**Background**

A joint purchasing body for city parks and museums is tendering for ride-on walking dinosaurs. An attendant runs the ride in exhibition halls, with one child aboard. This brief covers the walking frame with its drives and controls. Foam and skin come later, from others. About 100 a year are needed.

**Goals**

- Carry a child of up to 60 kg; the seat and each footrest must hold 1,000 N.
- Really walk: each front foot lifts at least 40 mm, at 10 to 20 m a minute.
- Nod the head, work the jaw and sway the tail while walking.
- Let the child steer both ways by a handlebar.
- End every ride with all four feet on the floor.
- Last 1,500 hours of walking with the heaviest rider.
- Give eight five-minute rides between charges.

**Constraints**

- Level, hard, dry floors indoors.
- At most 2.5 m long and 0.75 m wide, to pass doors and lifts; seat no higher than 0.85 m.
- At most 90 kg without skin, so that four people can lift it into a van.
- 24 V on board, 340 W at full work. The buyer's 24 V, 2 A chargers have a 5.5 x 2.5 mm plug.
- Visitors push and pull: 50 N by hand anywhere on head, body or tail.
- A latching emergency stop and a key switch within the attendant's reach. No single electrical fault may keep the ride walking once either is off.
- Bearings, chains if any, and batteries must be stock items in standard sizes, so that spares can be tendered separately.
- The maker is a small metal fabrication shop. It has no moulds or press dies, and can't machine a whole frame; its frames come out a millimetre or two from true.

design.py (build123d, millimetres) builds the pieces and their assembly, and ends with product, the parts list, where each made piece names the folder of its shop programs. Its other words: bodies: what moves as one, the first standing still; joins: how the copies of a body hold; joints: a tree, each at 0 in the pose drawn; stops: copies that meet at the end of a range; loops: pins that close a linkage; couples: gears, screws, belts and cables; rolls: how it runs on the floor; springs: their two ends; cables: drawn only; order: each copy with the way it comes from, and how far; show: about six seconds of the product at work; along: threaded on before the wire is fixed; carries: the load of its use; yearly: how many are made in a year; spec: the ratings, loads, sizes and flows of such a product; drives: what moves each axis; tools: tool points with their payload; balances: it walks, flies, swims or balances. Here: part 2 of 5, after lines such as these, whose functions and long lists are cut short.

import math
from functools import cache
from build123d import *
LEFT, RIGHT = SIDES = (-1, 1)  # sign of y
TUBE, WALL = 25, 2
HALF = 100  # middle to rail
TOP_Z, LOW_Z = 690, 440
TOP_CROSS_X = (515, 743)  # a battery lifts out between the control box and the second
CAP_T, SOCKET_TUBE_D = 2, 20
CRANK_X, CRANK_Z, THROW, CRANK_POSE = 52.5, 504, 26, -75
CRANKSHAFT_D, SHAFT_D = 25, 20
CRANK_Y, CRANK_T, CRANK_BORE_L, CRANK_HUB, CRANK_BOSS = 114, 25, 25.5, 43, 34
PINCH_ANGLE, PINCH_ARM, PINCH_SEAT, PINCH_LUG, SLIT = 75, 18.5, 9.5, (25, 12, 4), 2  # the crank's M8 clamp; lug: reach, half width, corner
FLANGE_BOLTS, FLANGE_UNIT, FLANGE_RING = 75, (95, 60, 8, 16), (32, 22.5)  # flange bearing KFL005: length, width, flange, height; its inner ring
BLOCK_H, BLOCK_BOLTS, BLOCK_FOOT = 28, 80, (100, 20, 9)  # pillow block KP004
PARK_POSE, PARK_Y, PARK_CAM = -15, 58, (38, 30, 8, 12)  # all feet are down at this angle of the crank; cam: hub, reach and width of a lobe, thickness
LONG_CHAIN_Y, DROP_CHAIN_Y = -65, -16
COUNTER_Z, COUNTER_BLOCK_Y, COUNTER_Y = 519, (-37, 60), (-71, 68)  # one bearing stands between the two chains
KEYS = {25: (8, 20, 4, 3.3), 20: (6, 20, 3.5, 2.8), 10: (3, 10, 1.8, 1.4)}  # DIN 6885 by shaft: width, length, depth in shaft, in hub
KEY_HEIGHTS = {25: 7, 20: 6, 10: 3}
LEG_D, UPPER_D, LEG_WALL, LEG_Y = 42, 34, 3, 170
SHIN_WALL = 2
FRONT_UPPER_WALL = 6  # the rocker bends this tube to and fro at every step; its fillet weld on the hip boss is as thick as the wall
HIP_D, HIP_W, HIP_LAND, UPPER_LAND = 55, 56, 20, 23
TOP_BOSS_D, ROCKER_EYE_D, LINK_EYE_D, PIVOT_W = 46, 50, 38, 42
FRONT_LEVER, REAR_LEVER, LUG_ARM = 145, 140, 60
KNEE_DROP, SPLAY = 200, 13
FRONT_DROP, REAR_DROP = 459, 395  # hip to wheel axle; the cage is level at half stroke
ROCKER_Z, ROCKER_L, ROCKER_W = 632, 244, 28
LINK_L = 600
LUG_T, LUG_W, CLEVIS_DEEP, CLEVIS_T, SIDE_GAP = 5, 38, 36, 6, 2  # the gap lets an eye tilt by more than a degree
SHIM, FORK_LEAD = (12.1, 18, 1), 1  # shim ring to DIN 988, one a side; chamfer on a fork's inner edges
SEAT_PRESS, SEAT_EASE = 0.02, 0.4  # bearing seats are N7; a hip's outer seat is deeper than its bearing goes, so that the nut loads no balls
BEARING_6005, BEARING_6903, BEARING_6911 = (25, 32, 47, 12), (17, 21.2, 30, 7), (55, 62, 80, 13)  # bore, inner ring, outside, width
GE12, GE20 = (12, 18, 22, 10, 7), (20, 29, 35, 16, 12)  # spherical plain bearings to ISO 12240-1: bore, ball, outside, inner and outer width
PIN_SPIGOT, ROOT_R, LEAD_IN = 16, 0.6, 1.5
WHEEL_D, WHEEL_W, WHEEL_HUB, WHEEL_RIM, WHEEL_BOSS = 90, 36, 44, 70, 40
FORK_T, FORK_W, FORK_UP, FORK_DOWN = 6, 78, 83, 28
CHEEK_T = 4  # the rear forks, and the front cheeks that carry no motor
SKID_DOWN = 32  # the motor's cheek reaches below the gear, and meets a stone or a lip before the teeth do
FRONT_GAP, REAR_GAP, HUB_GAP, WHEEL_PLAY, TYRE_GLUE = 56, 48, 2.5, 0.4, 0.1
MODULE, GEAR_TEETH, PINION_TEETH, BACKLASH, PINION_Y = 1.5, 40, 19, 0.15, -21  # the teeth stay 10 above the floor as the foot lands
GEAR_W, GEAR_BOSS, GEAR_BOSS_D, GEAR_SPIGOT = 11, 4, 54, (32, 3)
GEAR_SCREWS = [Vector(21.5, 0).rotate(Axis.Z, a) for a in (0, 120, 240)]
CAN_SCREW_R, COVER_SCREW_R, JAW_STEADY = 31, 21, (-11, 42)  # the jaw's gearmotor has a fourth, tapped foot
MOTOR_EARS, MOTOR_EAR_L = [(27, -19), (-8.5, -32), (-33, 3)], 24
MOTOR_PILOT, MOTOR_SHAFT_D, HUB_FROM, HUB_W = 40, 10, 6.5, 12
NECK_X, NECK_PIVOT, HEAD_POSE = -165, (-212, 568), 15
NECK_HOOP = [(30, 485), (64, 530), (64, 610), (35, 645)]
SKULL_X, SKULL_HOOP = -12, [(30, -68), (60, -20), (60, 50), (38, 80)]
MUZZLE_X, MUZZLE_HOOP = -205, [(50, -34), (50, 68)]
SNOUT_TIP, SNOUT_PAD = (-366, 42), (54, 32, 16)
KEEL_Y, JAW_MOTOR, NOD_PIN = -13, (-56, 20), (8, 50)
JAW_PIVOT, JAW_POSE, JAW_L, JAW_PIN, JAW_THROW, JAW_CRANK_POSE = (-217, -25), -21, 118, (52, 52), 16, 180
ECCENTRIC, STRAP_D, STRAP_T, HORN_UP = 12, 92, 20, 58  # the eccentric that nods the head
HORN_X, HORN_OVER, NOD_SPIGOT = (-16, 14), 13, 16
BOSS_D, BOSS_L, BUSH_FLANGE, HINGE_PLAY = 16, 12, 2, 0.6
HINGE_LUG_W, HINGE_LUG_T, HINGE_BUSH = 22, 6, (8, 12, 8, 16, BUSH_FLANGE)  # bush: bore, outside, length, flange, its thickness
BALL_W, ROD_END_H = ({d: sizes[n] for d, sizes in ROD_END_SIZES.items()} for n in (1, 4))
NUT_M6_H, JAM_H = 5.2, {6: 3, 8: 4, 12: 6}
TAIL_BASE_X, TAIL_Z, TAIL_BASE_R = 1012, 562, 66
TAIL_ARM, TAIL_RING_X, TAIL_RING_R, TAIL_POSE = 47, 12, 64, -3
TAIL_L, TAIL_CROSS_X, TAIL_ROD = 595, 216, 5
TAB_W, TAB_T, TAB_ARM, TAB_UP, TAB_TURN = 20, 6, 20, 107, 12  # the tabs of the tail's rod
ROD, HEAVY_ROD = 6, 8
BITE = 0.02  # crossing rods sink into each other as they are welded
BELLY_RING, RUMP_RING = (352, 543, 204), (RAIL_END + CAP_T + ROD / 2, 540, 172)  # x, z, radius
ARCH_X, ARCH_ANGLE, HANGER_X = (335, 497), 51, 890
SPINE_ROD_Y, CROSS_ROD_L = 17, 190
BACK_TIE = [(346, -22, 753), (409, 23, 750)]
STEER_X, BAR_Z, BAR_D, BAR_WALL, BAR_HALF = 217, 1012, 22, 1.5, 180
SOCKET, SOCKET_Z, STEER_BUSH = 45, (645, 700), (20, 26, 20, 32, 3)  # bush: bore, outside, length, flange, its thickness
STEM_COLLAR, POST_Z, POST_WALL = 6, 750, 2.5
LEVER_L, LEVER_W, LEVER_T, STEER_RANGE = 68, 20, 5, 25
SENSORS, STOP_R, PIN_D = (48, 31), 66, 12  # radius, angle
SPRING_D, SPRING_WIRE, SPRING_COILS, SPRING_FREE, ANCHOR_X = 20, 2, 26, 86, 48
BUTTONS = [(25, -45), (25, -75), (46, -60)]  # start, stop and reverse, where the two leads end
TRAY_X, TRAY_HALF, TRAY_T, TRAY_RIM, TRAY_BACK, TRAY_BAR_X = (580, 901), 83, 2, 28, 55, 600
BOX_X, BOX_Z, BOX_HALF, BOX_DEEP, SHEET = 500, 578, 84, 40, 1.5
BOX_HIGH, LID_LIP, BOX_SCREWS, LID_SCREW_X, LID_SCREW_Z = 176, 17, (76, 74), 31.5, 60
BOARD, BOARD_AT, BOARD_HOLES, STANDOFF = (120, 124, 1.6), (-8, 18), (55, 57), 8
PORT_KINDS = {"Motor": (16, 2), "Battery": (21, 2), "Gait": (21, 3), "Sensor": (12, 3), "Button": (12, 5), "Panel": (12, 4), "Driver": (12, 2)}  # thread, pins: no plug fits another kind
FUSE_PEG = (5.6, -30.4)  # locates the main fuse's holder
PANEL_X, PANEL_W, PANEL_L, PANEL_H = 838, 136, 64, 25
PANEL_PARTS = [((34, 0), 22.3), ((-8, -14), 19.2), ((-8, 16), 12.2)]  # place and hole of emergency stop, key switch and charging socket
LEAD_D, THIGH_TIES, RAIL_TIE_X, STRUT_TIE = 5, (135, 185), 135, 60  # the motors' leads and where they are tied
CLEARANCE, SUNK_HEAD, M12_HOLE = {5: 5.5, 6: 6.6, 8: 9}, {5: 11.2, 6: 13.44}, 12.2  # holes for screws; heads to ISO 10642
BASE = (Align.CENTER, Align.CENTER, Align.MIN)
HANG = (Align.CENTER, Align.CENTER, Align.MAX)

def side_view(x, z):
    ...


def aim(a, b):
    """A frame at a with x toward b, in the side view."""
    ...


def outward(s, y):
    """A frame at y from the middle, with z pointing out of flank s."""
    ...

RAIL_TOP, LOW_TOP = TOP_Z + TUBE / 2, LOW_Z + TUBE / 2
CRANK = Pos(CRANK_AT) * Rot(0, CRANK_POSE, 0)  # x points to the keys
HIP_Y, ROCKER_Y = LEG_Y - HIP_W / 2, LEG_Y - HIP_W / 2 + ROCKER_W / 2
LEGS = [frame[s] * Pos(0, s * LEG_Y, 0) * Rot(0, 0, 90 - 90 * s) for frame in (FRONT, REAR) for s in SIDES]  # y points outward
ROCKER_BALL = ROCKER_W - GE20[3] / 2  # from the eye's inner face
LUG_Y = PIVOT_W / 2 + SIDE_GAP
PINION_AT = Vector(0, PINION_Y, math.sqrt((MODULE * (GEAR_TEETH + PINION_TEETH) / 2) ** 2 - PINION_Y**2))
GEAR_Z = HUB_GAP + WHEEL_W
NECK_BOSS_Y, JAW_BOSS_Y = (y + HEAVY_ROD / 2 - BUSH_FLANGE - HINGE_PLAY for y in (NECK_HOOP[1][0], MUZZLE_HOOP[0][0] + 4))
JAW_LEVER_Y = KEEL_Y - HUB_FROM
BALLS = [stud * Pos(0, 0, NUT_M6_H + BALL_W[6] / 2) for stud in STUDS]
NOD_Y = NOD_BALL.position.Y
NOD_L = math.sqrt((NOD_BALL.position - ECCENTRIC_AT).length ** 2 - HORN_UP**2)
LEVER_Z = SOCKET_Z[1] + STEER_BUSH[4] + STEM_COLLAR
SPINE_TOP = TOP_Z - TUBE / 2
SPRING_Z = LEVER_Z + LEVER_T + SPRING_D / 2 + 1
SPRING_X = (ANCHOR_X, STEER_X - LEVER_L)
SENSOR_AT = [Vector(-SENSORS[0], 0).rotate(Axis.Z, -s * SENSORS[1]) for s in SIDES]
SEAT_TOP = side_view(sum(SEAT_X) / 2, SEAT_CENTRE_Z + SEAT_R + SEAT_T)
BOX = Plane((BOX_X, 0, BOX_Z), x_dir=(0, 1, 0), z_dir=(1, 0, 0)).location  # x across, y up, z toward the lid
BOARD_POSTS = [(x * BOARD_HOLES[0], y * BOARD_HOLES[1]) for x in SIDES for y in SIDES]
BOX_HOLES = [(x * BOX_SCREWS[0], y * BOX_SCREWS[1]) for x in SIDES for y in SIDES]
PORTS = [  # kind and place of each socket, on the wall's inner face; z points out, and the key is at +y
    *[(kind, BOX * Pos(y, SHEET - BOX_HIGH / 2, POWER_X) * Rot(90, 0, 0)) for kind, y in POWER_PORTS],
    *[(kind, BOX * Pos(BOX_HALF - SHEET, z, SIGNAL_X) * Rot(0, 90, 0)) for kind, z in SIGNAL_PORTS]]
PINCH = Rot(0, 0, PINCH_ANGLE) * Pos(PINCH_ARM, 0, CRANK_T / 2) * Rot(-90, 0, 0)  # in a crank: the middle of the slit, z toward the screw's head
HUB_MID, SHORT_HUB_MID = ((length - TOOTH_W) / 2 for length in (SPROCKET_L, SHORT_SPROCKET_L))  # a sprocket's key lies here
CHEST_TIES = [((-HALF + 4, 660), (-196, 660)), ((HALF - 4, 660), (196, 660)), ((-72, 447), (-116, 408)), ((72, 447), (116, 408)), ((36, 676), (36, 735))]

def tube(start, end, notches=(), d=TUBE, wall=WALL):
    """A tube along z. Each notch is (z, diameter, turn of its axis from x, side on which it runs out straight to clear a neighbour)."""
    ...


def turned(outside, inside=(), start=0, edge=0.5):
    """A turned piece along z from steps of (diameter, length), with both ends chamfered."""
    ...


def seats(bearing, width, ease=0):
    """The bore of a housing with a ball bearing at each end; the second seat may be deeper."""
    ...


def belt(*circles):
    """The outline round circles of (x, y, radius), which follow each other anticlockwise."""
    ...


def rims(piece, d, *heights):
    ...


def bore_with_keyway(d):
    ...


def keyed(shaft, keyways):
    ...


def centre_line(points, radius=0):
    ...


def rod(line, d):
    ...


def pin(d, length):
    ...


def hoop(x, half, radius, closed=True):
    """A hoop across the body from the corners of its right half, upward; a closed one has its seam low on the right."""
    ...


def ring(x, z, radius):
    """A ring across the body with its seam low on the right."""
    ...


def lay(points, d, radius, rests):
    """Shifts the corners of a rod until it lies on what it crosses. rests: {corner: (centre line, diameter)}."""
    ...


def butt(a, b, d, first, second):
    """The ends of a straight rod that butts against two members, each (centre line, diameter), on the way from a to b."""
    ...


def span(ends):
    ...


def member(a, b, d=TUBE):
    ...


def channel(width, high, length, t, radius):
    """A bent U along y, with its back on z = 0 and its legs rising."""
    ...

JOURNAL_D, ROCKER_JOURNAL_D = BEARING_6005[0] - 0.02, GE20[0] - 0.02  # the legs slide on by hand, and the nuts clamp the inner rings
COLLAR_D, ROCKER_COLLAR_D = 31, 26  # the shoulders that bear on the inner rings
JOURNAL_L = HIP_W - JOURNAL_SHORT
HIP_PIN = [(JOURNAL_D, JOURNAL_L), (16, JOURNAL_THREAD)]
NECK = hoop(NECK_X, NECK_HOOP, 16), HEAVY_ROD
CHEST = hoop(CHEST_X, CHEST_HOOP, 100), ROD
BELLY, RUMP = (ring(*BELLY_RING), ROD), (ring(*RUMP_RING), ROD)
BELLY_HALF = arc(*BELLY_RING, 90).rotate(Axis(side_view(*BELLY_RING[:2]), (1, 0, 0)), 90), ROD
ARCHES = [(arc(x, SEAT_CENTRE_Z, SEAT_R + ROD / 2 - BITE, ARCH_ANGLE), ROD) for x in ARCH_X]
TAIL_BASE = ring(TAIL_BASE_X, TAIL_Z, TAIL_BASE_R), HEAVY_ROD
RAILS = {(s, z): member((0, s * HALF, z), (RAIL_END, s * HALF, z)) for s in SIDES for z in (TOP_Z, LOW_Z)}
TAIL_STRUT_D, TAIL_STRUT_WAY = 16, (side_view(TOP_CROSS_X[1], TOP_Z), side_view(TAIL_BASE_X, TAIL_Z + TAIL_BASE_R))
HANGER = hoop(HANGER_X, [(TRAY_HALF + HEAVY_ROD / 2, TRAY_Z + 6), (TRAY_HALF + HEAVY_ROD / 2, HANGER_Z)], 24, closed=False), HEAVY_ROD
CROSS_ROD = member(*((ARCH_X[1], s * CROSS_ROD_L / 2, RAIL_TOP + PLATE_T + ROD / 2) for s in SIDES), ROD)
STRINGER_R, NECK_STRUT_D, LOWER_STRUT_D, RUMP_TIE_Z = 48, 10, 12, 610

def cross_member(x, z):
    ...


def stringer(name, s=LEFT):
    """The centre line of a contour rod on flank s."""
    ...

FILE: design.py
@cache
def strut(name, s=LEFT):
    """The two ends of a straight rod of the cage."""
    if name == "neck side":
        return butt((NECK_X, s * NECK_HOOP[1][0], 566), (0, s * HALF, 560), NECK_STRUT_D, NECK, member((0, s * HALF, LOW_Z), (0, s * HALF, TOP_Z)))
    if name == "neck top":
        return butt((NECK_X, 0, NECK_HOOP[3][1]), (0, 0, TOP_Z), NECK_STRUT_D, NECK, cross_member(0, TOP_Z))
    if name == "neck bottom":
        return butt((NECK_X, 0, NECK_HOOP[0][1]), (0, 0, LOW_Z), NECK_STRUT_D, NECK, cross_member(0, LOW_Z))
    if name == "tail top":
        return butt(*TAIL_STRUT_WAY, TAIL_STRUT_D, cross_member(TOP_CROSS_X[1], TOP_Z), TAIL_BASE)
    if name == "croup":
        return butt(*((x, SPINE_ROD_Y, z + math.sqrt(r**2 - SPINE_ROD_Y**2)) for x, z, r in (RUMP_RING, (TAIL_BASE_X, TAIL_Z, TAIL_BASE_R))), ROD, RUMP, TAIL_BASE)
    if name == "prop":
        return butt((ARCH_X[1], s * SPINE_ROD_Y, CROSS_ROD[0].center().Z), (ARCH_X[1], s * SPINE_ROD_Y, SEAT_TOP.Z), ROD, CROSS_ROD, ARCHES[1])
    if name == "rump":
        y = math.sqrt(RUMP_RING[2] ** 2 - (RUMP_TIE_Z - RUMP_RING[1]) ** 2)
        return butt((RUMP_RING[0], -y, RUMP_TIE_Z), (HANGER_X, -TRAY_HALF - HEAVY_ROD / 2, RUMP_TIE_Z - 15), ROD, RUMP, HANGER)
    if name == "withers":
        return lay([(132, -HALF - 14, RAIL_TOP - 3), (192, SPINE_ROD_Y + 6, 763)], ROD, 0, {0: RAILS[LEFT, TOP_Z], 1: (stringer("back", RIGHT), ROD)})
    if name == "back":
        return lay(BACK_TIE, ROD, 0, {0: BELLY, 1: (stringer("back", RIGHT), ROD)})
    rail = Vector(BELLY_RING[0], s * HALF, {"ring top": TOP_Z, "ring bottom": LOW_Z}[name])
    way = (rail - side_view(*BELLY_RING[:2])).normalized()
    return rail + way * (TUBE / 2 - BITE), side_view(*BELLY_RING[:2]) + way * (BELLY_RING[2] - ROD / 2)


@cache
def panel_place():
    """The service panel stands on the right flank rod with one leg, and leans on the shoulder rod with the other; z points out of its face, x up."""
    run, shoulder = stringer("flank", RIGHT).edges().sort_by(Axis.X)[-1], stringer("shoulder", RIGHT)
    foot, apart = run @ ((PANEL_X - (run @ 0).X) / (run @ 1 - run @ 0).X), PANEL_W - SHEET
    frame = Plane(foot, x_dir=run % 0, z_dir=Vector(0, 1, 1) - (run % 0) * (run % 0).dot(Vector(0, 1, 1))).location
    for _ in range(12):
        edge = frame * Pos(0, -apart, ROD / 2 - BITE) * Face.make_rect(PANEL_L, SHEET)
        frame *= Rot(math.degrees((edge.distance_to(shoulder) - ROD / 2 + BITE) / apart), 0, 0)
    return frame * Pos(0, -apart / 2, ROD / 2 - BITE + PANEL_H) * Rot(0, 0, -90)


def panel_parts():
    return [panel_place() * Pos(x, -y) for (x, y), _ in PANEL_PARTS]


TIES = {  # z runs with the lead toward its motor, x points from the member to the lead
    "Thigh": [leg * Rot(SPLAY, 0, 0) * Pos(0, 0, -down) * Rot(0, 0, 45 * s - 90) * Rot(180, 0, 0) for leg, s in zip(LEGS, SIDES) for down in THIGH_TIES],
    "Rail": [Plane((RAIL_TIE_X, s * HALF, LOW_Z), x_dir=(0, -2 * s, -1), z_dir=(-1, 0, 0)).location for s in SIDES],
    "Strut": [Plane(strut("neck bottom")[0], x_dir=(0, 1, 0), z_dir=strut("neck bottom")[0] - strut("neck bottom")[1]).location * Pos(0, 0, -STRUT_TIE)]}
TIED_ROUND = {"Thigh": LEG_D, "Rail": TUBE, "Strut": NECK_STRUT_D}


def make_neck_hoop():
    return rod(*NECK)


def make_chest_hoop():
    return rod(*CHEST)


def make_belly_hoop():
    return rod(*BELLY_HALF)


def make_rump_ring():
    return rod(*RUMP)


def make_back_arch():
    return rod(*ARCHES[0])


def make_tray_hanger():
    return rod(*HANGER)


def make_tail_base_ring():
    return rod(*TAIL_BASE)


def make_left_shoulder_rod():
    return rod(stringer("shoulder"), ROD)


def make_right_shoulder_rod():
    return mirror(make_left_shoulder_rod(), Plane.XZ)


def make_left_flank_rod():
    return rod(stringer("flank"), ROD)


def make_right_flank_rod():
    return mirror(make_left_flank_rod(), Plane.XZ)


def make_left_belly_rod():
    return rod(stringer("belly"), ROD)


def make_right_belly_rod():
    return mirror(make_left_belly_rod(), Plane.XZ)


def make_back_rod():
    return rod(stringer("back", RIGHT), ROD)


def make_withers_rod():
    return pin(ROD, span(strut("withers")))


def make_back_tie():
    return pin(ROD, span(strut("back")))


def make_croup_rod():
    return pin(ROD, span(strut("croup")))


def make_cross_rod():
    return pin(ROD, CROSS_ROD_L)


def make_arch_prop():
    return pin(ROD, span(strut("prop")))


def make_rump_tie():
    return pin(ROD, span(strut("rump")))


def make_neck_side_strut():
    return pin(NECK_STRUT_D, span(strut("neck side")))


def make_neck_strut():
    return pin(NECK_STRUT_D, span(strut("neck top")))


def make_upper_tail_strut():
    return pin(TAIL_STRUT_D, span(strut("tail top")))


def make_lower_tail_strut():
    return pin(LOWER_STRUT_D, TAIL_BASE_X - HEAVY_ROD / 2 + BITE - TRAY_X[1])


def make_short_ring_tie():
    return pin(ROD, span(strut("ring top")))


def make_long_ring_tie():
    return pin(ROD, span(strut("ring bottom")))


def make_long_chest_tie():
    return pin(ROD, round(math.dist(*CHEST_TIES[0])))


def make_short_chest_tie():
    return pin(ROD, round(math.dist(*CHEST_TIES[2])))


def make_hinge_lug():
    with BuildPart() as lug:
        with BuildSketch():
            Circle(HINGE_LUG_W / 2)
            Rectangle(TAIL_ARM + 1, HINGE_LUG_W, align=(Align.MIN, Align.CENTER))
        extrude(amount=HINGE_LUG_T)
        Hole(HINGE_BUSH[1] / 2)  # H7
    return lug.part


def make_pivot_boss():
    return turned([(BOSS_D, BOSS_L)], [(6, BOSS_L)], start=-BOSS_L, edge=0.3)  # M6


# ---------------------------------------------------------------- gait drive

CRANKSHAFT_END = CRANK_Y + CRANK_BORE_L
CRANK_KEY_Y = CRANK_Y + CRANK_T / 2
ECCENTRIC_W, ECCENTRIC_COLLAR, ECCENTRIC_COLLAR_D = BEARING_6911[3], 12, 60
ECCENTRIC_Y = NOD_Y - ECCENTRIC_W / 2
ECCENTRIC_PLACE = CRANK * Pos(0, 0, -ECCENTRIC) * outward(RIGHT, ECCENTRIC_Y)
CRANKSHAFT_KEYS = [(CRANKSHAFT_D, y, turn) for y, turn in ((-CRANK_KEY_Y, 0), (CRANK_KEY_Y, 180), (LONG_CHAIN_Y + HUB_MID, 0), (round(ECCENTRIC_Y), 0))]
COUNTERSHAFT_KEYS = [(SHAFT_D, y, 0) for y in (LONG_CHAIN_Y + SHORT_HUB_MID, DROP_CHAIN_Y + HUB_MID)]


def make_crankshaft():
    """One diameter from end to end: the legs' load meets no shoulder."""
    return keyed(turned([(CRANKSHAFT_D, 2 * CRANKSHAFT_END)], start=-CRANKSHAFT_END, edge=0.8), CRANKSHAFT_KEYS)


def make_countershaft():
    start, end = COUNTER_Y
    return keyed(turned([(SHAFT_D, end - start)], start=start), COUNTERSHAFT_KEYS)


CRANK_ROOT, PINCH_HEAD = HIP_Y - CRANK_Y, 14


def crank_outline():
    reach, half, corner = PINCH_LUG
    lug = [Vector(reach - corner, s * (half - corner)).rotate(Axis.Z, PINCH_ANGLE) for s in SIDES]
    return belt((0, 0, CRANK_HUB / 2), *((at.X, at.Y, corner) for at in lug), (-THROW, 0, CRANK_BOSS / 2))


def crank_pin():
    with BuildPart() as pin_:
        add(turned([(COLLAR_D, CRANK_ROOT), *HIP_PIN], edge=1.3))
        fillet(rims(pin_, JOURNAL_D, CRANK_ROOT), ROOT_R)
        chamfer(rims(pin_, JOURNAL_D, CRANK_ROOT + JOURNAL_L), LEAD_IN)
    return pin_.part


def make_crank():
    """Web and pin are one piece. The slit hub is keyed and clamped, and the shaft's end stops under the pin's collar."""
    with BuildPart() as crank:
        extrude(crank_outline(), amount=CRANK_T)
        with Locations((-THROW, 0)):
            add(crank_pin())
        extrude(bore_with_keyway(CRANKSHAFT_D), amount=CRANK_BORE_L, mode=Mode.SUBTRACT)
        Cone(CRANKSHAFT_D / 2 + 0.5, CRANKSHAFT_D / 2, 0.5, align=BASE, mode=Mode.SUBTRACT)
        with Locations(PINCH):
            Box(PINCH_ARM, 2 * CRANK_T, SLIT, mode=Mode.SUBTRACT)
            Cylinder(4, CRANK_HUB, mode=Mode.SUBTRACT)  # M8
            Cylinder(CLEARANCE[8] / 2, CRANK_HUB, align=BASE, mode=Mode.SUBTRACT)
            with Locations((0, 0, PINCH_SEAT)):
                Cylinder(PINCH_HEAD / 2, CRANK_HUB, align=BASE, mode=Mode.SUBTRACT)
    return crank.part


PARK_SCREW = Pos(0, CRANKSHAFT_D / 2, 0) * Rot(-90, 0, 0)


def park_cam_outline():
    hub, reach, lobe, _ = PARK_CAM
    with BuildSketch() as outline:
        Rectangle(2 * reach, lobe)
        Circle(reach, mode=Mode.INTERSECT)
        Circle(hub / 2)
    return outline.sketch


def make_park_cam():
    """A lobe covers the sensor twice a turn, whenever both front feet are down."""
    with BuildPart() as cam:
        extrude(park_cam_outline(), amount=PARK_CAM[3] / 2, both=True)
        Hole(CRANKSHAFT_D / 2)
        with Locations(PARK_SCREW * Pos(0, 0, -1)):
            Cylinder(3, PARK_CAM[0], align=BASE, mode=Mode.SUBTRACT)  # M6 set screw
    return cam.part


ECCENTRIC_SCREW = Pos(0, -ECCENTRIC, -ECCENTRIC_COLLAR / 2) * Rot(-90, 0, 0) * Pos(0, 0, CRANKSHAFT_D / 2)
ECCENTRIC_SEAT = BEARING_6911[0] + SEAT_PRESS  # m5


def eccentric_blank(seat=ECCENTRIC_SEAT):
    return turned([(ECCENTRIC_COLLAR_D, ECCENTRIC_COLLAR), (seat, ECCENTRIC_W)], start=-ECCENTRIC_COLLAR)


def make_eccentric():
    with BuildPart() as eccentric:
        add(eccentric_blank())
        with BuildSketch(Plane.XY.offset(-ECCENTRIC_COLLAR)):
            with Locations((0, -ECCENTRIC)):
                add(bore_with_keyway(CRANKSHAFT_D))
        extrude(amount=ECCENTRIC_COLLAR + ECCENTRIC_W, mode=Mode.SUBTRACT)
        with Locations(ECCENTRIC_SCREW * Pos(0, 0, -1)):
            Cylinder(3, 40, align=BASE, mode=Mode.SUBTRACT)  # M6 set screw
    return eccentric.part


STRAP_LIP = 3


def make_eccentric_strap():
    with BuildPart() as strap:
        with BuildSketch() as flat:
            Circle(STRAP_D / 2)
            with Locations((HORN_X[0], 0)):
                Rectangle(HORN_X[1] - HORN_X[0], HORN_UP + HORN_OVER, align=(Align.MIN, Align.MIN))
            fillet(flat.vertices().filter_by(lambda v: v.Y > HORN_UP), 1)
        extrude(amount=STRAP_T / 2, both=True)
        Cylinder(BEARING_6911[2] / 2 - STRAP_LIP, STRAP_T, mode=Mode.SUBTRACT)
        with Locations((0, 0, -ECCENTRIC_W / 2)):
            Cylinder((BEARING_6911[2] - SEAT_PRESS) / 2, STRAP_T, align=BASE, mode=Mode.SUBTRACT)
        with Locations(Location((HORN_X[0], HORN_UP, 0), (0, -90, 0))):
            CounterSinkHole(NOD_SPIGOT / 2, NOD_SPIGOT / 2 + ROOT_R + 0.1, counter_sink_angle=90)  # H7
    return strap.part


ROD_STUD, ROD_IN = {6: 16, 12: 28}, {6: 11, 12: 19}  # the threaded end of a push rod, and how much of it is in the rod end
ROD_BACK = {d: ROD_END_H[d] - ROD_IN[d] for d in ROD_IN}  # ball to the rod's tip
PUSH_ROD_D, NOD_ROD_D, NOD_THREAD = 10, 20, 22
NOD_SHOULDER, NOD_SPIGOT_L = NOD_L - ROD_BACK[12] + HORN_X[0], HORN_X[1] - HORN_X[0] - 2


def make_nod_rod():
    """Its spigot takes the bending in the strap's horn; the nut only draws it home."""
    spigot = NOD_SPIGOT - 0.02
    with BuildPart() as rod_:
        add(turned([(12, ROD_STUD[12]), (NOD_ROD_D, NOD_SHOULDER - ROD_STUD[12]), (spigot, NOD_SPIGOT_L), (12, NOD_THREAD)], edge=1.2))
        fillet(rims(rod_, spigot, NOD_SHOULDER), ROOT_R)
        chamfer(rims(rod_, spigot, NOD_SHOULDER + NOD_SPIGOT_L), 1)
    return rod_.part


# ---------------------------------------------------------------- legs and links

BALL_LAND, BALL_LAND_D, BALL_MOUTH_D = 2, 19, 30
BALL_MOUTH_L = (PIVOT_W - GE12[4]) / 2
BALL_SEAT = [(BALL_MOUTH_D, BALL_MOUTH_L - BALL_LAND), (BALL_LAND_D, BALL_LAND), (GE12[2] - SEAT_PRESS, GE12[4]), (BALL_MOUTH_D, BALL_MOUTH_L)]  # pressed in from +z, to the middle
ROCKER_SEAT_L = ROCKER_W - ROCKER_BALL + GE20[4] / 2


def make_hip_boss():
    return turned([(HIP_D, HIP_W)], seats(BEARING_6005, HIP_W, SEAT_EASE))


def make_rocker_eye():
    return turned([(ROCKER_EYE_D, ROCKER_W)], [(GE20[2] - 3, ROCKER_W - ROCKER_SEAT_L), (GE20[2] - SEAT_PRESS, ROCKER_SEAT_L)])


def ball_housing(d):
    with BuildPart() as housing:
        add(turned([(d, PIVOT_W)], BALL_SEAT, start=-PIVOT_W / 2))
        chamfer(rims(housing, BALL_SEAT[2][0], GE12[4] / 2), 0.5)
    return housing.part


def make_top_boss():
    return ball_housing(TOP_BOSS_D)


def make_link_eye():
    return ball_housing(LINK_EYE_D)


def make_top_block():
    with BuildPart() as block:
        Box(LEG_D, LEG_D, PIVOT_W)
        add(ball_housing(2 * LEG_D), mode=Mode.INTERSECT)
    return block.part


HIP_SPACER, HIP_SPACER_RIB = (30, 25.2), (42.4, 3)
# Pivot and wheel spacers are turned from 42CrMo4 bar as it is sold, quenched and tempered, and bear more than their M12 bolts are drawn to.
PIVOT_SPACER, PIVOT_SPACER_RIB, PIVOT_SPACER_EDGE = (16, 12.2), (BALL_MOUTH_D - 1, 3), 0.1  # the sleeve covers the ball's whole face
WHEEL_SPACER, WHEEL_SPACER_HEAD, WHEEL_SPACER_EDGE = (BEARING_6903[0] - 0.02, 12.2), (21, HUB_GAP - SHIM[2] - WHEEL_PLAY / 2), 0.3


def make_hip_spacer():
    """Its rib keeps it in the middle of the boss until the pin comes."""
    length = HIP_W - 2 * BEARING_6005[3]
    end = (HIP_SPACER[0], (length - HIP_SPACER_RIB[1]) / 2)
    return turned([end, HIP_SPACER_RIB, end], [(HIP_SPACER[1], length)])


def make_pivot_spacer():
    """Two reach from the ball to the shims at the lugs; their heads keep them in the middle of the eye until the bolt comes."""
    length = LUG_Y - SHIM[2] - GE12[3] / 2
    return turned([(PIVOT_SPACER[0], length - PIVOT_SPACER_RIB[1]), PIVOT_SPACER_RIB], [(PIVOT_SPACER[1], length)], edge=PIVOT_SPACER_EDGE)


def make_wheel_spacer():
    """Two meet in the middle of a front wheel, so that the axle's nut doesn't load its bearings."""
    length = FRONT_GAP / 2 - SHIM[2]
    return turned([(WHEEL_SPACER[0], length - WHEEL_SPACER_HEAD[1]), WHEEL_SPACER_HEAD], [(WHEEL_SPACER[1], length)], edge=WHEEL_SPACER_EDGE)


def make_front_upper_tube():
    return tube(UPPER_LAND, FRONT_LEVER - 18, [(0, HIP_D, 90, 0), (FRONT_LEVER, TOP_BOSS_D, 90, 0)], UPPER_D, FRONT_UPPER_WALL)


def make_rear_upper_tube():
    return tube(UPPER_LAND, REAR_LEVER - LEG_D / 2, [(0, HIP_D, 90, 0)], UPPER_D, LEG_WALL)


THIGH_L = KNEE_DROP / math.cos(math.radians(SPLAY))


def make_thigh():
    with BuildPart() as thigh:
        add(tube(-THIGH_L - 10, 0, d=LEG_D, wall=LEG_WALL))
        split(bisect_by=Plane.XY.rotated((-SPLAY, 0, 0)).offset(-HIP_LAND), keep=Keep.BOTTOM)
        split(bisect_by=Plane(Pos(0, 0, -THIGH_L) * Rot(-SPLAY / 2, 0, 0)), keep=Keep.TOP)
        Cylinder(HIP_D / 2, 3 * LEG_D, rotation=(90 - SPLAY, 0, 0), mode=Mode.SUBTRACT)
    return thigh.part


def shin(drop):
    with BuildPart() as piece:
        add(tube(KNEE_DROP + FORK_UP - drop, 10, d=LEG_D, wall=SHIN_WALL))
        split(bisect_by=Plane.XY.rotated((SPLAY / 2, 0, 0)), keep=Keep.BOTTOM)
    return piece.part


def make_front_shin():
    return shin(FRONT_DROP)


def make_rear_shin():
    return shin(REAR_DROP)


def fork_lug(length):
    """Its inner face, toward -z, has a lead-in on the nose and both sides."""
    with BuildPart() as lug:
        with BuildSketch():
            Circle(LUG_W / 2)
            Rectangle(length, LUG_W, align=(Align.MAX, Align.CENTER))
        extrude(amount=LUG_T / 2, both=True)
        chamfer(lug.edges().group_by(Axis.Z)[0].sort_by(Axis.X)[1:], FORK_LEAD)
        Hole(M12_HOLE / 2)
    return lug.part


def make_hip_lug():
    with BuildPart() as lug:
        add(fork_lug(LUG_ARM - 21))
        with Locations((-LUG_ARM, 0)):
            Hole(HIP_D / 2)
    return lug.part


def make_clevis_lug():
    return fork_lug(CLEVIS_DEEP)


def make_clevis_back():
    with BuildPart() as back:
        Box(LUG_W, 2 * (LUG_Y + LUG_T), CLEVIS_T, align=BASE)
    return back.part


def make_rocker_tube():
    return tube(21, ROCKER_L - CLEVIS_DEEP - CLEVIS_T, [(0, ROCKER_EYE_D, 90, 0)])


def make_link_tube():
    return tube(15, LINK_L - CLEVIS_DEEP - CLEVIS_T, [(0, LINK_EYE_D, 90, 0)])


def make_link_tab():
    with BuildPart() as tab:
        with BuildSketch():
            Circle(TAB_W / 2)
            Rectangle(TAB_ARM, TAB_W, align=(Align.MAX, Align.CENTER))
        extrude(amount=TAB_T)
        Hole(3)  # M6
    return tab.part


# ---------------------------------------------------------------- feet

def fork_cheek(down, t):
    """Its inner face, on z = 0, has a lead-in along the lower edge."""
    with BuildPart() as cheek:
        with BuildSketch() as flat:
            with Locations((0, -down)):
                Rectangle(FORK_W, FORK_UP + down, align=(Align.CENTER, Align.MIN))
            fillet(flat.vertices().group_by(Axis.Y)[0], 12)
        extrude(amount=t)
        with BuildSketch(Plane.YZ):
            Polygon((-down, 0), (FORK_LEAD - down, 0), (-down, FORK_LEAD), align=None)
        extrude(amount=FORK_W / 2, both=True, mode=Mode.SUBTRACT)
        Hole(M12_HOLE / 2)
    return cheek.part


def make_fork_cheek():
    return fork_cheek(FORK_DOWN, CHEEK_T)


CHEEK_TAPS = [(PINION_AT.Y + y, PINION_AT.Z + x) for x, y in MOTOR_EARS]


def make_motor_cheek():
    with BuildPart() as cheek:
        add(fork_cheek(SKID_DOWN, FORK_T))
        with BuildSketch() as ear:
            Polygon((-FORK_W / 2, -6), (-FORK_W / 2, FORK_UP), (-45, FORK_UP), (-62, 40), (-62, 20), align=None)
            fillet(ear.vertices().filter_by(lambda v: v.X < -FORK_W / 2 - 1), 6)
        extrude(amount=FORK_T)
        with Locations((PINION_AT.Y, PINION_AT.Z)):
            Hole(MOTOR_PILOT / 2 + 0.1)
        with Locations(CHEEK_TAPS):
            Hole(2.5)  # M5
    return cheek.part


def fork_top(gap, t):
    with BuildPart() as top:
        Box(gap, FORK_W, t, align=HANG)
        Hole(3)  # vents the leg
    return top.part


def make_front_fork_top():
    return fork_top(FRONT_GAP, FORK_T)


def make_rear_fork_top():
    return fork_top(REAR_GAP, CHEEK_T)


def teeth(count):
    """The outline of an involute gear with a tooth on +x."""
    pitch = MODULE * count / 2
    base, root, tip = pitch * math.cos(math.radians(20)), pitch - 1.25 * MODULE, pitch + MODULE

    def involute(r):
        a = math.acos(min(base / r, 1))
        return math.tan(a) - a

    def flank(r, s):
        return Vector(r, 0).rotate(Axis.Z, s * math.degrees((math.pi * MODULE / 2 - BACKLASH) / (2 * pitch) + involute(pitch) - involute(r)))

    foot = max(base, root + 0.5)
    with BuildSketch(mode=Mode.PRIVATE) as tooth:
        with BuildLine():
            for s in SIDES:
                Spline([flank(foot + (tip - foot) * k / 5, s) for k in range(6)])
            Line(flank(tip, -1), flank(tip, 1))
            heel = [flank(foot, s).normalized().rotate(Axis.Z, s * 18 / count) * (root - 0.2) for s in SIDES]
            Polyline(flank(foot, -1), *heel, flank(foot, 1))
        make_face()
    with BuildSketch() as outline:
        Circle(root)
        with PolarLocations(0, count):
            add(tooth.sketch)
    return outline.sketch


GEAR_TAP, TREAD_R = 15, 4
WHEEL_SEAT, WHEEL_BORE, HUB_RECESS = (BEARING_6903[2] - SEAT_PRESS, BEARING_6903[3]), BEARING_6903[2] - 4, (GEAR_SPIGOT[0], GEAR_SPIGOT[1] + 0.5)


def wheel_hub_blank():
    return turned([(WHEEL_RIM, WHEEL_W)], [WHEEL_SEAT, (WHEEL_BORE, WHEEL_W - WHEEL_SEAT[1] - HUB_RECESS[1]), HUB_RECESS], start=HUB_GAP)


def make_wheel_hub():
    with BuildPart() as hub:
        add(wheel_hub_blank())
        with Locations((0, 0, GEAR_Z)), Locations(GEAR_SCREWS):
            Hole(2.5, GEAR_TAP)  # M5
    return hub.part


def tread(bore, start):
    with BuildPart() as ring_:
        with Locations((0, 0, start)):
            Cylinder(WHEEL_D / 2, WHEEL_W, align=BASE)
        fillet(ring_.edges().filter_by(GeomType.CIRCLE), TREAD_R)
        Hole(bore / 2)
    return ring_.part


def make_wheel_tyre():
    return tread(WHEEL_RIM + TYRE_GLUE, HUB_GAP)


GEAR_TIP = MODULE * (GEAR_TEETH + 2)


def wheel_gear_blank():
    spigot, deep = GEAR_SPIGOT
    return turned([(spigot - 0.04, deep), (GEAR_BOSS_D, GEAR_BOSS), (GEAR_TIP, GEAR_W)], [(WHEEL_BORE, deep + GEAR_BOSS + GEAR_W - WHEEL_SEAT[1]), WHEEL_SEAT], start=-deep)


def make_wheel_gear():
    """Its spigot centres it in the hub, and it holds the wheel's second bearing."""
    with BuildPart() as gear:
        add(wheel_gear_blank())
        with BuildSketch(Plane.XY.offset(GEAR_BOSS)):
            Circle(GEAR_TIP)
            add(teeth(GEAR_TEETH), mode=Mode.SUBTRACT)
        extrude(amount=GEAR_W, mode=Mode.SUBTRACT)
        with Locations((0, 0, GEAR_BOSS + GEAR_W)), Locations(GEAR_SCREWS):
            CounterSinkHole(CLEARANCE[5] / 2, SUNK_HEAD[5] / 2, counter_sink_angle=90)
    return gear.part


def make_pinion():
    with BuildPart() as pinion:
        with BuildSketch():
            add(teeth(PINION_TEETH))
            add(bore_with_keyway(MOTOR_SHAFT_D), mode=Mode.SUBTRACT)
        extrude(amount=HUB_W)
    return pinion.part


# ---------------------------------------------------------------- head and jaw

SKULL = hoop(SKULL_X, SKULL_HOOP, 16), HEAVY_ROD
MUZZLE = hoop(MUZZLE_X, MUZZLE_HOOP, 16, closed=False), HEAVY_ROD
APEX_R, JAW_EYE_D, JAW_BAR_X = 9, 20, -19
KEEL_TOP, HEAD_TIE_X = 61, -52
JAW_Y = JAW_BOSS_Y + HINGE_PLAY + BUSH_FLANGE + HINGE_LUG_T / 2
JAW_LOOP = [(-JAW_EYE_D / 2 + BITE, -JAW_Y, 0), (-28, -JAW_Y, 0), (-JAW_L, 0, 0), (-28, JAW_Y, 0), (-JAW_EYE_D / 2 + BITE, JAW_Y, 0)]


@cache
def head_rod(name, s=LEFT):
    """The two ends of a straight rod of the head or jaw."""
    if name == "crown":
        return butt((SKULL_X, 0, SKULL_HOOP[3][1]), (MUZZLE_X, 0, MUZZLE_HOOP[1][1]), HEAVY_ROD, SKULL, MUZZLE)
    if name == "cheek":
        return butt((SKULL_X, s * SKULL_HOOP[1][0], 2), (MUZZLE_X, s * MUZZLE_HOOP[0][0], 2), HEAVY_ROD, SKULL, MUZZLE)
    if name == "throat":
        return lay([(SKULL_X + 6, s * 43, -61), (MUZZLE_X - 4, s * 58, -12)], HEAVY_ROD, 0, {0: SKULL, 1: MUZZLE})
    if name == "tie":
        foot, top = lay([(HEAD_TIE_X, KEEL_Y - FORK_T / 2, KEEL_TOP), (HEAD_TIE_X, -5, SKULL_HOOP[3][1] + 2)], ROD, 0, {1: member(*head_rod("crown"), HEAVY_ROD)})
        way = (top - foot).normalized()
        return foot + way * (way.Y * ROD / 2 - BITE) / way.Z, top
    boss = member((JAW_PIN[0], JAW_LEVER_Y + 20, JAW_PIN[1]), (JAW_PIN[0], JAW_LEVER_Y - 30, JAW_PIN[1]), BOSS_D)
    y = JAW_LEVER_Y - BOSS_L / 2
    if name == "lever":
        return butt((JAW_BAR_X, y, ROD), (JAW_PIN[0], y, JAW_PIN[1]), HEAVY_ROD, member((JAW_BAR_X, -JAW_Y, ROD - BITE), (JAW_BAR_X, JAW_Y, ROD - BITE), ROD), boss)
    return lay([(-62, -41, 3), (JAW_PIN[0] + 1, y, JAW_PIN[1] + 13)], ROD, 0, {0: (centre_line(JAW_LOOP[:3], APEX_R), ROD), 1: boss})


@cache
def snout_points():
    half = lay([(SKULL_X + 6, -67, 47), (MUZZLE_X, -57, 56), side_view(*SNOUT_TIP)], ROD, APEX_R, {0: SKULL, 1: MUZZLE})
    return half + [Vector(p.X, -p.Y, p.Z) for p in half[1::-1]]


def make_skull_hoop():
    return rod(*SKULL)


def make_muzzle_hoop():
    return rod(*MUZZLE)


def make_snout_loop():
    return rod(centre_line(snout_points(), APEX_R), ROD)


def make_crown_rod():
    return pin(HEAVY_ROD, span(head_rod("crown")))


def make_cheek_rod():
    return pin(HEAVY_ROD, span(head_rod("cheek")))


def make_throat_rod():
    return pin(HEAVY_ROD, span(head_rod("throat")))


def make_head_tie():
    return pin(ROD, span(head_rod("tie")))


*KEEL_TAPS, KEEL_HOLE = [(JAW_MOTOR[0] - x, JAW_MOTOR[1] - y) for x, y in (*MOTOR_EARS, JAW_STEADY)]

def make_head_plate():
    top, bottom = SKULL_HOOP[3][1] - HEAVY_ROD / 2, SKULL_HOOP[0][1] + HEAVY_ROD / 2
    with BuildPart() as plate:
        with BuildSketch() as flat:
            Polygon((-4, bottom), (-4, 24), (22, 41), (22, 60), (-4, top), (-20, top), (-26, KEEL_TOP), (-56, KEEL_TOP), (-94, 48), (-94, -46), (-20, -48), (-20, bottom), align=None)
            fillet(flat.vertices(), 2)
            with Locations(JAW_MOTOR):
                Rectangle(MOTOR_PILOT, 14, align=(Align.MAX, Align.CENTER), mode=Mode.SUBTRACT)  # lets the motor's shaft in
        extrude(amount=FORK_T)
        with Locations(JAW_MOTOR):
            Hole(MOTOR_PILOT / 2 + 0.1)
        with Locations(KEEL_TAPS):
            Hole(2.5)  # M5
        with Locations(KEEL_HOLE):
            Hole(CLEARANCE[5] / 2)
        with Locations(NOD_PIN):
            Hole(M12_HOLE / 2)
    return plate.part


def snout_pad_place():
    corner, tip = snout_points()[1:3]
    return aim(tip, side_view(corner.X, corner.Z))


def make_snout_pad():
    corner, tip = snout_points()[1:3]
    reach = math.hypot(corner.X - tip.X, corner.Z - tip.Z)
    loop = [(reach, corner.Y), (0, 0), (reach, -corner.Y)]
    with BuildPart() as pad:
        with BuildSketch() as flat:
            Polygon((-20, -SNOUT_PAD[1] / 4), (SNOUT_PAD[0] - 20, -SNOUT_PAD[1] / 2 - 4), (SNOUT_PAD[0] - 20, SNOUT_PAD[1] / 2 + 4), (-20, SNOUT_PAD[1] / 4), align=None)
            fillet(flat.vertices().group_by(Axis.X)[0], 7)
        extrude(amount=SNOUT_PAD[2] / 2, both=True)
        fillet(pad.edges().filter_by(lambda e: abs(e.center().Z) > SNOUT_PAD[2] / 4 and e.center().X < SNOUT_PAD[0] - 21), 3)
        with BuildSketch(Plane.XY):
            with BuildLine():
                add(centre_line(loop, APEX_R))
                Line(loop[0], loop[2])
            make_face()
        extrude(amount=ROD / 2 + 0.15, both=True, mode=Mode.SUBTRACT)
        add(rod(centre_line(loop, APEX_R), ROD + 0.1), mode=Mode.SUBTRACT)
    return pad.part


def make_jaw_loop():
    return rod(centre_line(JAW_LOOP, APEX_R), ROD)


def make_jaw_eye():
    return turned([(JAW_EYE_D, HINGE_LUG_T)], [(HINGE_BUSH[1], HINGE_LUG_T)], edge=0.3)


def make_jaw_bar():
    return pin(ROD, 2 * JAW_Y + ROD)


def make_jaw_lever():
    return pin(HEAVY_ROD, span(head_rod("lever")))


def make_jaw_brace():
    return pin(ROD, span(head_rod("brace")))


def jaw_crank_outline():
    with BuildSketch() as outline:
        with Locations((-JAW_THROW / 2, 0)):
            SlotCenterToCenter(JAW_THROW, 22)
    return outline.sketch


def make_jaw_crank():
    with BuildPart() as crank:
        with BuildSketch():
            add(jaw_crank_outline())
            add(bore_with_keyway(MOTOR_SHAFT_D), mode=Mode.SUBTRACT)
        extrude(amount=HUB_W)
        with Locations((-JAW_THROW, 0)):
            Hole(3)  # M6
    return crank.part


def push_rod(a, b):
    return turned([(6, ROD_STUD[6]), (PUSH_ROD_D, (a.position - b.position).length - 2 * (ROD_BACK[6] + ROD_STUD[6])), (6, ROD_STUD[6])], edge=0.7)


def make_jaw_rod():
    return push_rod(*BALLS[:2])


def make_tail_rod():
    return push_rod(*BALLS[2:])


# ---------------------------------------------------------------- tail

TAIL_RING = ring(TAIL_RING_X, 0, TAIL_RING_R), HEAVY_ROD
TAIL_APEX_R, INNER_TAIL_L = 7.5, TAIL_L - TAIL_ROD + BITE


@cache
def hairpin(tip):
    """The centre line of a tail loop that lies in the xy plane, with the middle of its bend at tip."""
    end = Vector(TAIL_RING_X - 3, TAIL_RING_R - 6)
    for _ in range(5):
        lean = math.atan2(end.Y, tip - TAIL_APEX_R - end.X) - math.asin(TAIL_APEX_R / math.hypot(end.Y, tip - TAIL_APEX_R - end.X))
        end.Y = TAIL_RING_R - ((HEAVY_ROD + TAIL_ROD) / 2 - BITE) / math.cos(lean) + 3 * math.tan(lean)
    return centre_line([end, Vector(end.X + end.Y / math.tan(lean), 0), Vector(end.X, -end.Y)], TAIL_APEX_R)


def make_tail_ring():
    return rod(*TAIL_RING)


def make_outer_tail_loop():
    return rod(hairpin(TAIL_L), TAIL_ROD)


def make_inner_tail_loop():
    return rod(hairpin(INNER_TAIL_L), TAIL_ROD)


TAIL_CROSS_L = 92


def make_tail_cross_rod():
    return pin(TAIL_ROD, TAIL_CROSS_L)


# ---------------------------------------------------------------- handlebar

def make_steering_socket():
    with BuildPart() as socket:
        Box(SOCKET, SOCKET, SOCKET_Z[1] - SOCKET_Z[0], align=BASE)
        Hole(STEER_BUSH[1] / 2)
        chamfer(socket.edges().filter_by(GeomType.CIRCLE), 0.5)
    return socket.part


STEM_FOOT, STEM_THREAD = SOCKET_Z[0] - STEER_BUSH[4] - 0.3, 25


def make_steering_stem():
    return turned([(16, STEM_THREAD), (STEER_BUSH[0] - 0.05, LEVER_Z - STEM_COLLAR - STEM_FOOT), (STEER_BUSH[3], STEM_COLLAR), (BAR_D, POST_Z - LEVER_Z), (BAR_D - 2 * POST_WALL - 0.3, 30)],
                  start=STEM_FOOT - STEM_THREAD - LEVER_Z, edge=1.3)


def make_steering_post():
    return tube(0, BAR_Z - 5 - POST_Z, [(BAR_Z - POST_Z, BAR_D, 90, 0)], BAR_D, POST_WALL)


def make_handlebar():
    return tube(-BAR_HALF, BAR_HALF, d=BAR_D, wall=BAR_WALL)


def make_steering_lever():
    with BuildPart() as lever:
        with BuildSketch():
            Circle(18)
            with Locations((-LEVER_L / 2, 0)):
                SlotCenterToCenter(LEVER_L, LEVER_W)
        extrude(amount=LEVER_T)
        Hole(BAR_D / 2 + 0.1)
    return lever.part


SENSOR_PLATE_T = 6


def make_sensor_plate():
    with BuildPart() as plate:
        with BuildSketch() as flat:
            Polygon((-SOCKET / 2, -38), (-SOCKET / 2, 38), (-44, 53), (-63, 53), (-63, -53), (-44, -53), align=None)
            fillet(flat.vertices(), 4)
        extrude(amount=SENSOR_PLATE_T)
        with Locations(SENSOR_AT):
            Hole(M12_HOLE / 2)
    return plate.part


def make_stop_pin():
    return pin(PIN_D, LEVER_Z + LEVER_T + 1 - SPINE_TOP - SENSOR_PLATE_T)


SPRING_LUG_W, SPRING_LUG_T, HOOK_HOLE = 10, 3, 4


def spring_lug(high):
    """Its nose reaches toward +x, and the spring's hook bears on the edge of its hole at that height."""
    with BuildPart() as lug:
        with BuildSketch() as flat:
            Rectangle(SPRING_LUG_W, high + SPRING_LUG_W / 2, align=(Align.MAX, Align.MIN))
            fillet(flat.vertices().group_by(Axis.Y)[-1].sort_by(Axis.X)[0], 4)
            with Locations((0, high)):
                Circle(SPRING_LUG_W / 2)
        extrude(amount=SPRING_LUG_T / 2, both=True)
        with Locations(((SPRING_WIRE - HOOK_HOLE) / 2, high)):
            Hole(HOOK_HOLE / 2)
    return lug.part


def make_anchor_lug():
    return spring_lug(SPRING_Z - SPINE_TOP)


def make_lever_lug():
    return spring_lug(SPRING_Z - LEVER_Z - LEVER_T)


def make_centring_spring():
    return tube(0, SPRING_X[1] - SPRING_X[0], d=SPRING_D, wall=SPRING_WIRE)


def make_button_plate():
    with BuildPart() as plate:
        with BuildSketch():
            with Locations((BUTTONS[0][0], BUTTONS[2][1])):
                RectangleRounded(64, 56, 6)
        extrude(amount=-CAP_T)
        with Locations(BUTTONS):
            Hole(M12_HOLE / 2)
    return plate.part


# ---------------------------------------------------------------- control box and service panel

BOX_RELIEF, LID_W = 2 * SHEET + 0.5, 2 * (BOX_HALF + SHEET) + 0.2
LID_SCREW_HOLES, STANDOFF_D = (2.7, 4), 4.2
PORT_HOLES = {kind: d + 0.2 for kind, (d, _) in PORT_KINDS.items()}


def make_control_box():
    with BuildPart() as box:
        add(channel(2 * BOX_HALF, BOX_DEEP - SHEET, BOX_HIGH - 2 * BOX_RELIEF, SHEET, SHEET))
        add(channel(BOX_HIGH, BOX_DEEP, 2 * BOX_HALF - 2 * BOX_RELIEF, SHEET, SHEET), rotation=(0, 0, 90))
        with Locations(BOX_HOLES):
            Hole(CLEARANCE[5] / 2)
        with Locations(BOARD_AT), Locations(BOARD_POSTS):
            Hole(STANDOFF_D / 2)
        for kind, place in PORTS:
            with Locations(BOX.inverse() * place):
                Cylinder(PORT_HOLES[kind] / 2, 4 * SHEET, mode=Mode.SUBTRACT)
        with Locations([Location((0, s * LID_SCREW_Z, LID_SCREW_X), (0, 90, 0)) for s in SIDES]):
            Cylinder(LID_SCREW_HOLES[0] / 2, 3 * BOX_HALF, mode=Mode.SUBTRACT)
    return box.part


def make_box_lid():
    with BuildPart() as lid:
        add(channel(LID_W, LID_LIP, BOX_HIGH, SHEET, SHEET))
        with Locations([Location((0, s * LID_SCREW_Z, BOX_DEEP + SHEET - LID_SCREW_X), (0, 90, 0)) for s in SIDES]):
            Cylinder(LID_SCREW_HOLES[1] / 2, 3 * BOX_HALF, mode=Mode.SUBTRACT)
    return lid.part


def panel_holes():
    with BuildSketch() as holes:
        for at, d in PANEL_PARTS:
            with Locations(at):
                Circle(d / 2)
    return holes.sketch


def make_service_panel():
    with BuildPart() as panel:
        add(channel(PANEL_W, PANEL_H, PANEL_L, SHEET, SHEET))
        extrude(panel_holes(), amount=SHEET, mode=Mode.SUBTRACT)
    return panel.part


def make_relay_board():
    with BuildPart() as board:
        Box(*BOARD, align=BASE)
        with Locations(BOARD_POSTS):
            Hole(1.6)
        with Locations(FUSE_PEG):
            Hole(1.2)
    return board.part


# ---------------------------------------------------------------- bought parts

HEX = {5: (8, 3.5, 4.7), 6: (10, 4, NUT_M6_H), 8: (13, 5.3, 6.8), 10: (16, 6.4, 8.4), 12: (18, 7.5, 10.8), 16: (24, 10, 14.8)}  # across flats, head, nut
SPRING_WASHER = (5.1, 9.2, 1.2)


def hexagon(flats, high, bore=0):
    with BuildPart() as piece:
        with BuildSketch():
            RegularPolygon(flats / 2, 6, major_radius=False)
        extrude(amount=high)
        add(turned([(flats / math.cos(math.pi / 6) + 0.02, high)], edge=min(flats * 0.07, high / 3)), mode=Mode.INTERSECT)
        if bore:
            Hole(bore / 2)
    return piece.part


def make_hex_bolt(d, length):
    with BuildPart() as bolt:
        add(hexagon(*HEX[d][:2]))
        Cylinder(d / 2, length, align=HANG)
        chamfer(bolt.edges().group_by(Axis.Z)[0], 0.6)
    return bolt.part


def make_screw(d, length, head, high, key, sunk=False):
    """A cap, pan or countersunk screw; with no head, a set screw."""
    with BuildPart() as screw:
        Cylinder(d / 2, length, align=HANG)
        chamfer(screw.edges().group_by(Axis.Z)[0], d / 10)
        if sunk:
            Cone(d / 2, head / 2, (head - d) / 2, align=HANG)
        elif head:
            Cylinder(head / 2, high, align=BASE)
            fillet(screw.edges().group_by(Axis.Z)[-1], min(high, head - key) / 4)
        with BuildSketch(Plane.XY.offset(high)):
            RegularPolygon(key / 2, 6, major_radius=False)
        extrude(amount=-d / 2, mode=Mode.SUBTRACT)
    return screw.part


def make_lock_nut(d, high):
    with BuildPart() as nut:
        add(hexagon(HEX[d][0], HEX[d][2]))
        with Locations((0, 0, HEX[d][2])):
            Cone(0.47 * HEX[d][0], 0.4 * HEX[d][0], high - HEX[d][2], align=BASE)
        Hole(d / 2)
    return nut.part


def make_washer(bore, outside, t):
    with BuildPart() as washer:
        Cylinder(outside / 2, t, align=BASE)
        Hole(bore / 2)
    return washer.part


def make_inner_ring(bore, inner, outside, width, edge=0.3):
    with BuildPart() as ring_:
        add(make_washer(bore, inner, width))
        chamfer(rims(ring_, bore, 0, width), edge)
    return ring_.part


def make_ball(bore, ball, width):
    with BuildPart() as ring_:
        Sphere(ball / 2)
        Box(2 * ball, 2 * ball, width, mode=Mode.INTERSECT)
        Hole(bore / 2)
    return ring_.part


def make_ball_race(ball, outside, width):
    with BuildPart() as ring_:
        add(turned([(outside, width)], start=-width / 2, edge=0.3))
        Sphere(ball / 2 + 0.02, mode=Mode.SUBTRACT)
    return ring_.part


def make_outer_ring(bore, inner, outside, width):
    with BuildPart() as outer:
        add(make_washer(inner + 0.1, outside, width))
        with Locations((0, 0, 0), (0, 0, width)):
            Cylinder(outside / 2 - (outside - bore) / 7, 0.6, mode=Mode.SUBTRACT)  # the seals lie a little deep
    return outer.part


def make_key(d):
    with BuildPart() as key:
        with BuildSketch():
            SlotOverall(KEYS[d][1], KEYS[d][0])
        extrude(amount=KEY_HEIGHTS[d])
    return key.part


def make_bush(bore, outside, length, flange, t):
    return turned([(outside, length - t), (flange, t)], [(bore, length)], start=t - length, edge=0.4)


def make_shoulder_screw():
    with BuildPart() as screw:
        add(turned([(6, 8.4), (4.58, 2.6), (8, 10), (13, 5.5)], start=-11))
        with BuildSketch(Plane.XY.offset(15.5)):
            RegularPolygon(2, 6, major_radius=False)
        extrude(amount=-3.3, mode=Mode.SUBTRACT)
    return screw.part


def make_circlip():
    with BuildPart() as clip:
        with BuildSketch():
            with Locations((-0.35, 0)):
                Circle(6.25)
            with Locations((5.5, 0)):
                Rectangle(4, 8.4)
            Circle(4.8, mode=Mode.SUBTRACT)
            Rectangle(10, 2.4, align=(Align.MIN, Align.CENTER), mode=Mode.SUBTRACT)
            with Locations((6, -2.7), (6, 2.7)):
                Circle(0.75, mode=Mode.SUBTRACT)
        extrude(amount=1)
    return clip.part


def make_pillow_block():
    with BuildPart() as block:
        with BuildSketch():
            RectangleRounded(*BLOCK_FOOT[:2], 6)
        extrude(amount=BLOCK_FOOT[2])
        with BuildSketch(Plane.XZ):
            with Locations((0, BLOCK_H)):
                Circle(BLOCK_H - 1)
            Polygon((-30, 1), (30, 1), (BLOCK_H - 1, BLOCK_H), (1 - BLOCK_H, BLOCK_H), align=None)
        extrude(amount=8, both=True)
        with Locations(Location((0, 0, BLOCK_H), (90, 0, 0))):
            Hole(13.55)
        with Locations([Location((0, s * 8, BLOCK_H), (90, 0, 0)) for s in SIDES]):
            Cylinder(21, 4, mode=Mode.SUBTRACT)
        with GridLocations(BLOCK_BOLTS, 0, 2, 1):
            Hole(5)
    return block.part


def make_flange_bearing():
    long, wide, flange, high = FLANGE_UNIT
    ear = (long - FLANGE_BOLTS) / 2
    with BuildPart() as housing:
        extrude(belt((FLANGE_BOLTS / 2, 0, ear), (0, 0, wide / 2), (-FLANGE_BOLTS / 2, 0, ear), (0, 0, wide / 2)), amount=flange)
        Cylinder(wide / 2 - 2, high, align=BASE)
        fillet(housing.edges().group_by(Axis.Z)[-1], 2)
        Hole(FLANGE_RING[0] / 2 + 0.05)
        with Locations((0, 0, 0), (0, 0, high)):
            Cylinder(BEARING_6005[2] / 2, 3, mode=Mode.SUBTRACT)
        with GridLocations(FLANGE_BOLTS, 0, 2, 1):
            Hole(5)
    return housing.part


def grubs(shaft, z):
    return [Rot(0, 0, a) * Pos(shaft / 2, 0, z) * Rot(0, 90, 0) for a in (30, 150)]


BLOCK_GRUBS, FLANGE_GRUBS = grubs(SHAFT_D, 11.5), grubs(CRANKSHAFT_D, 20)
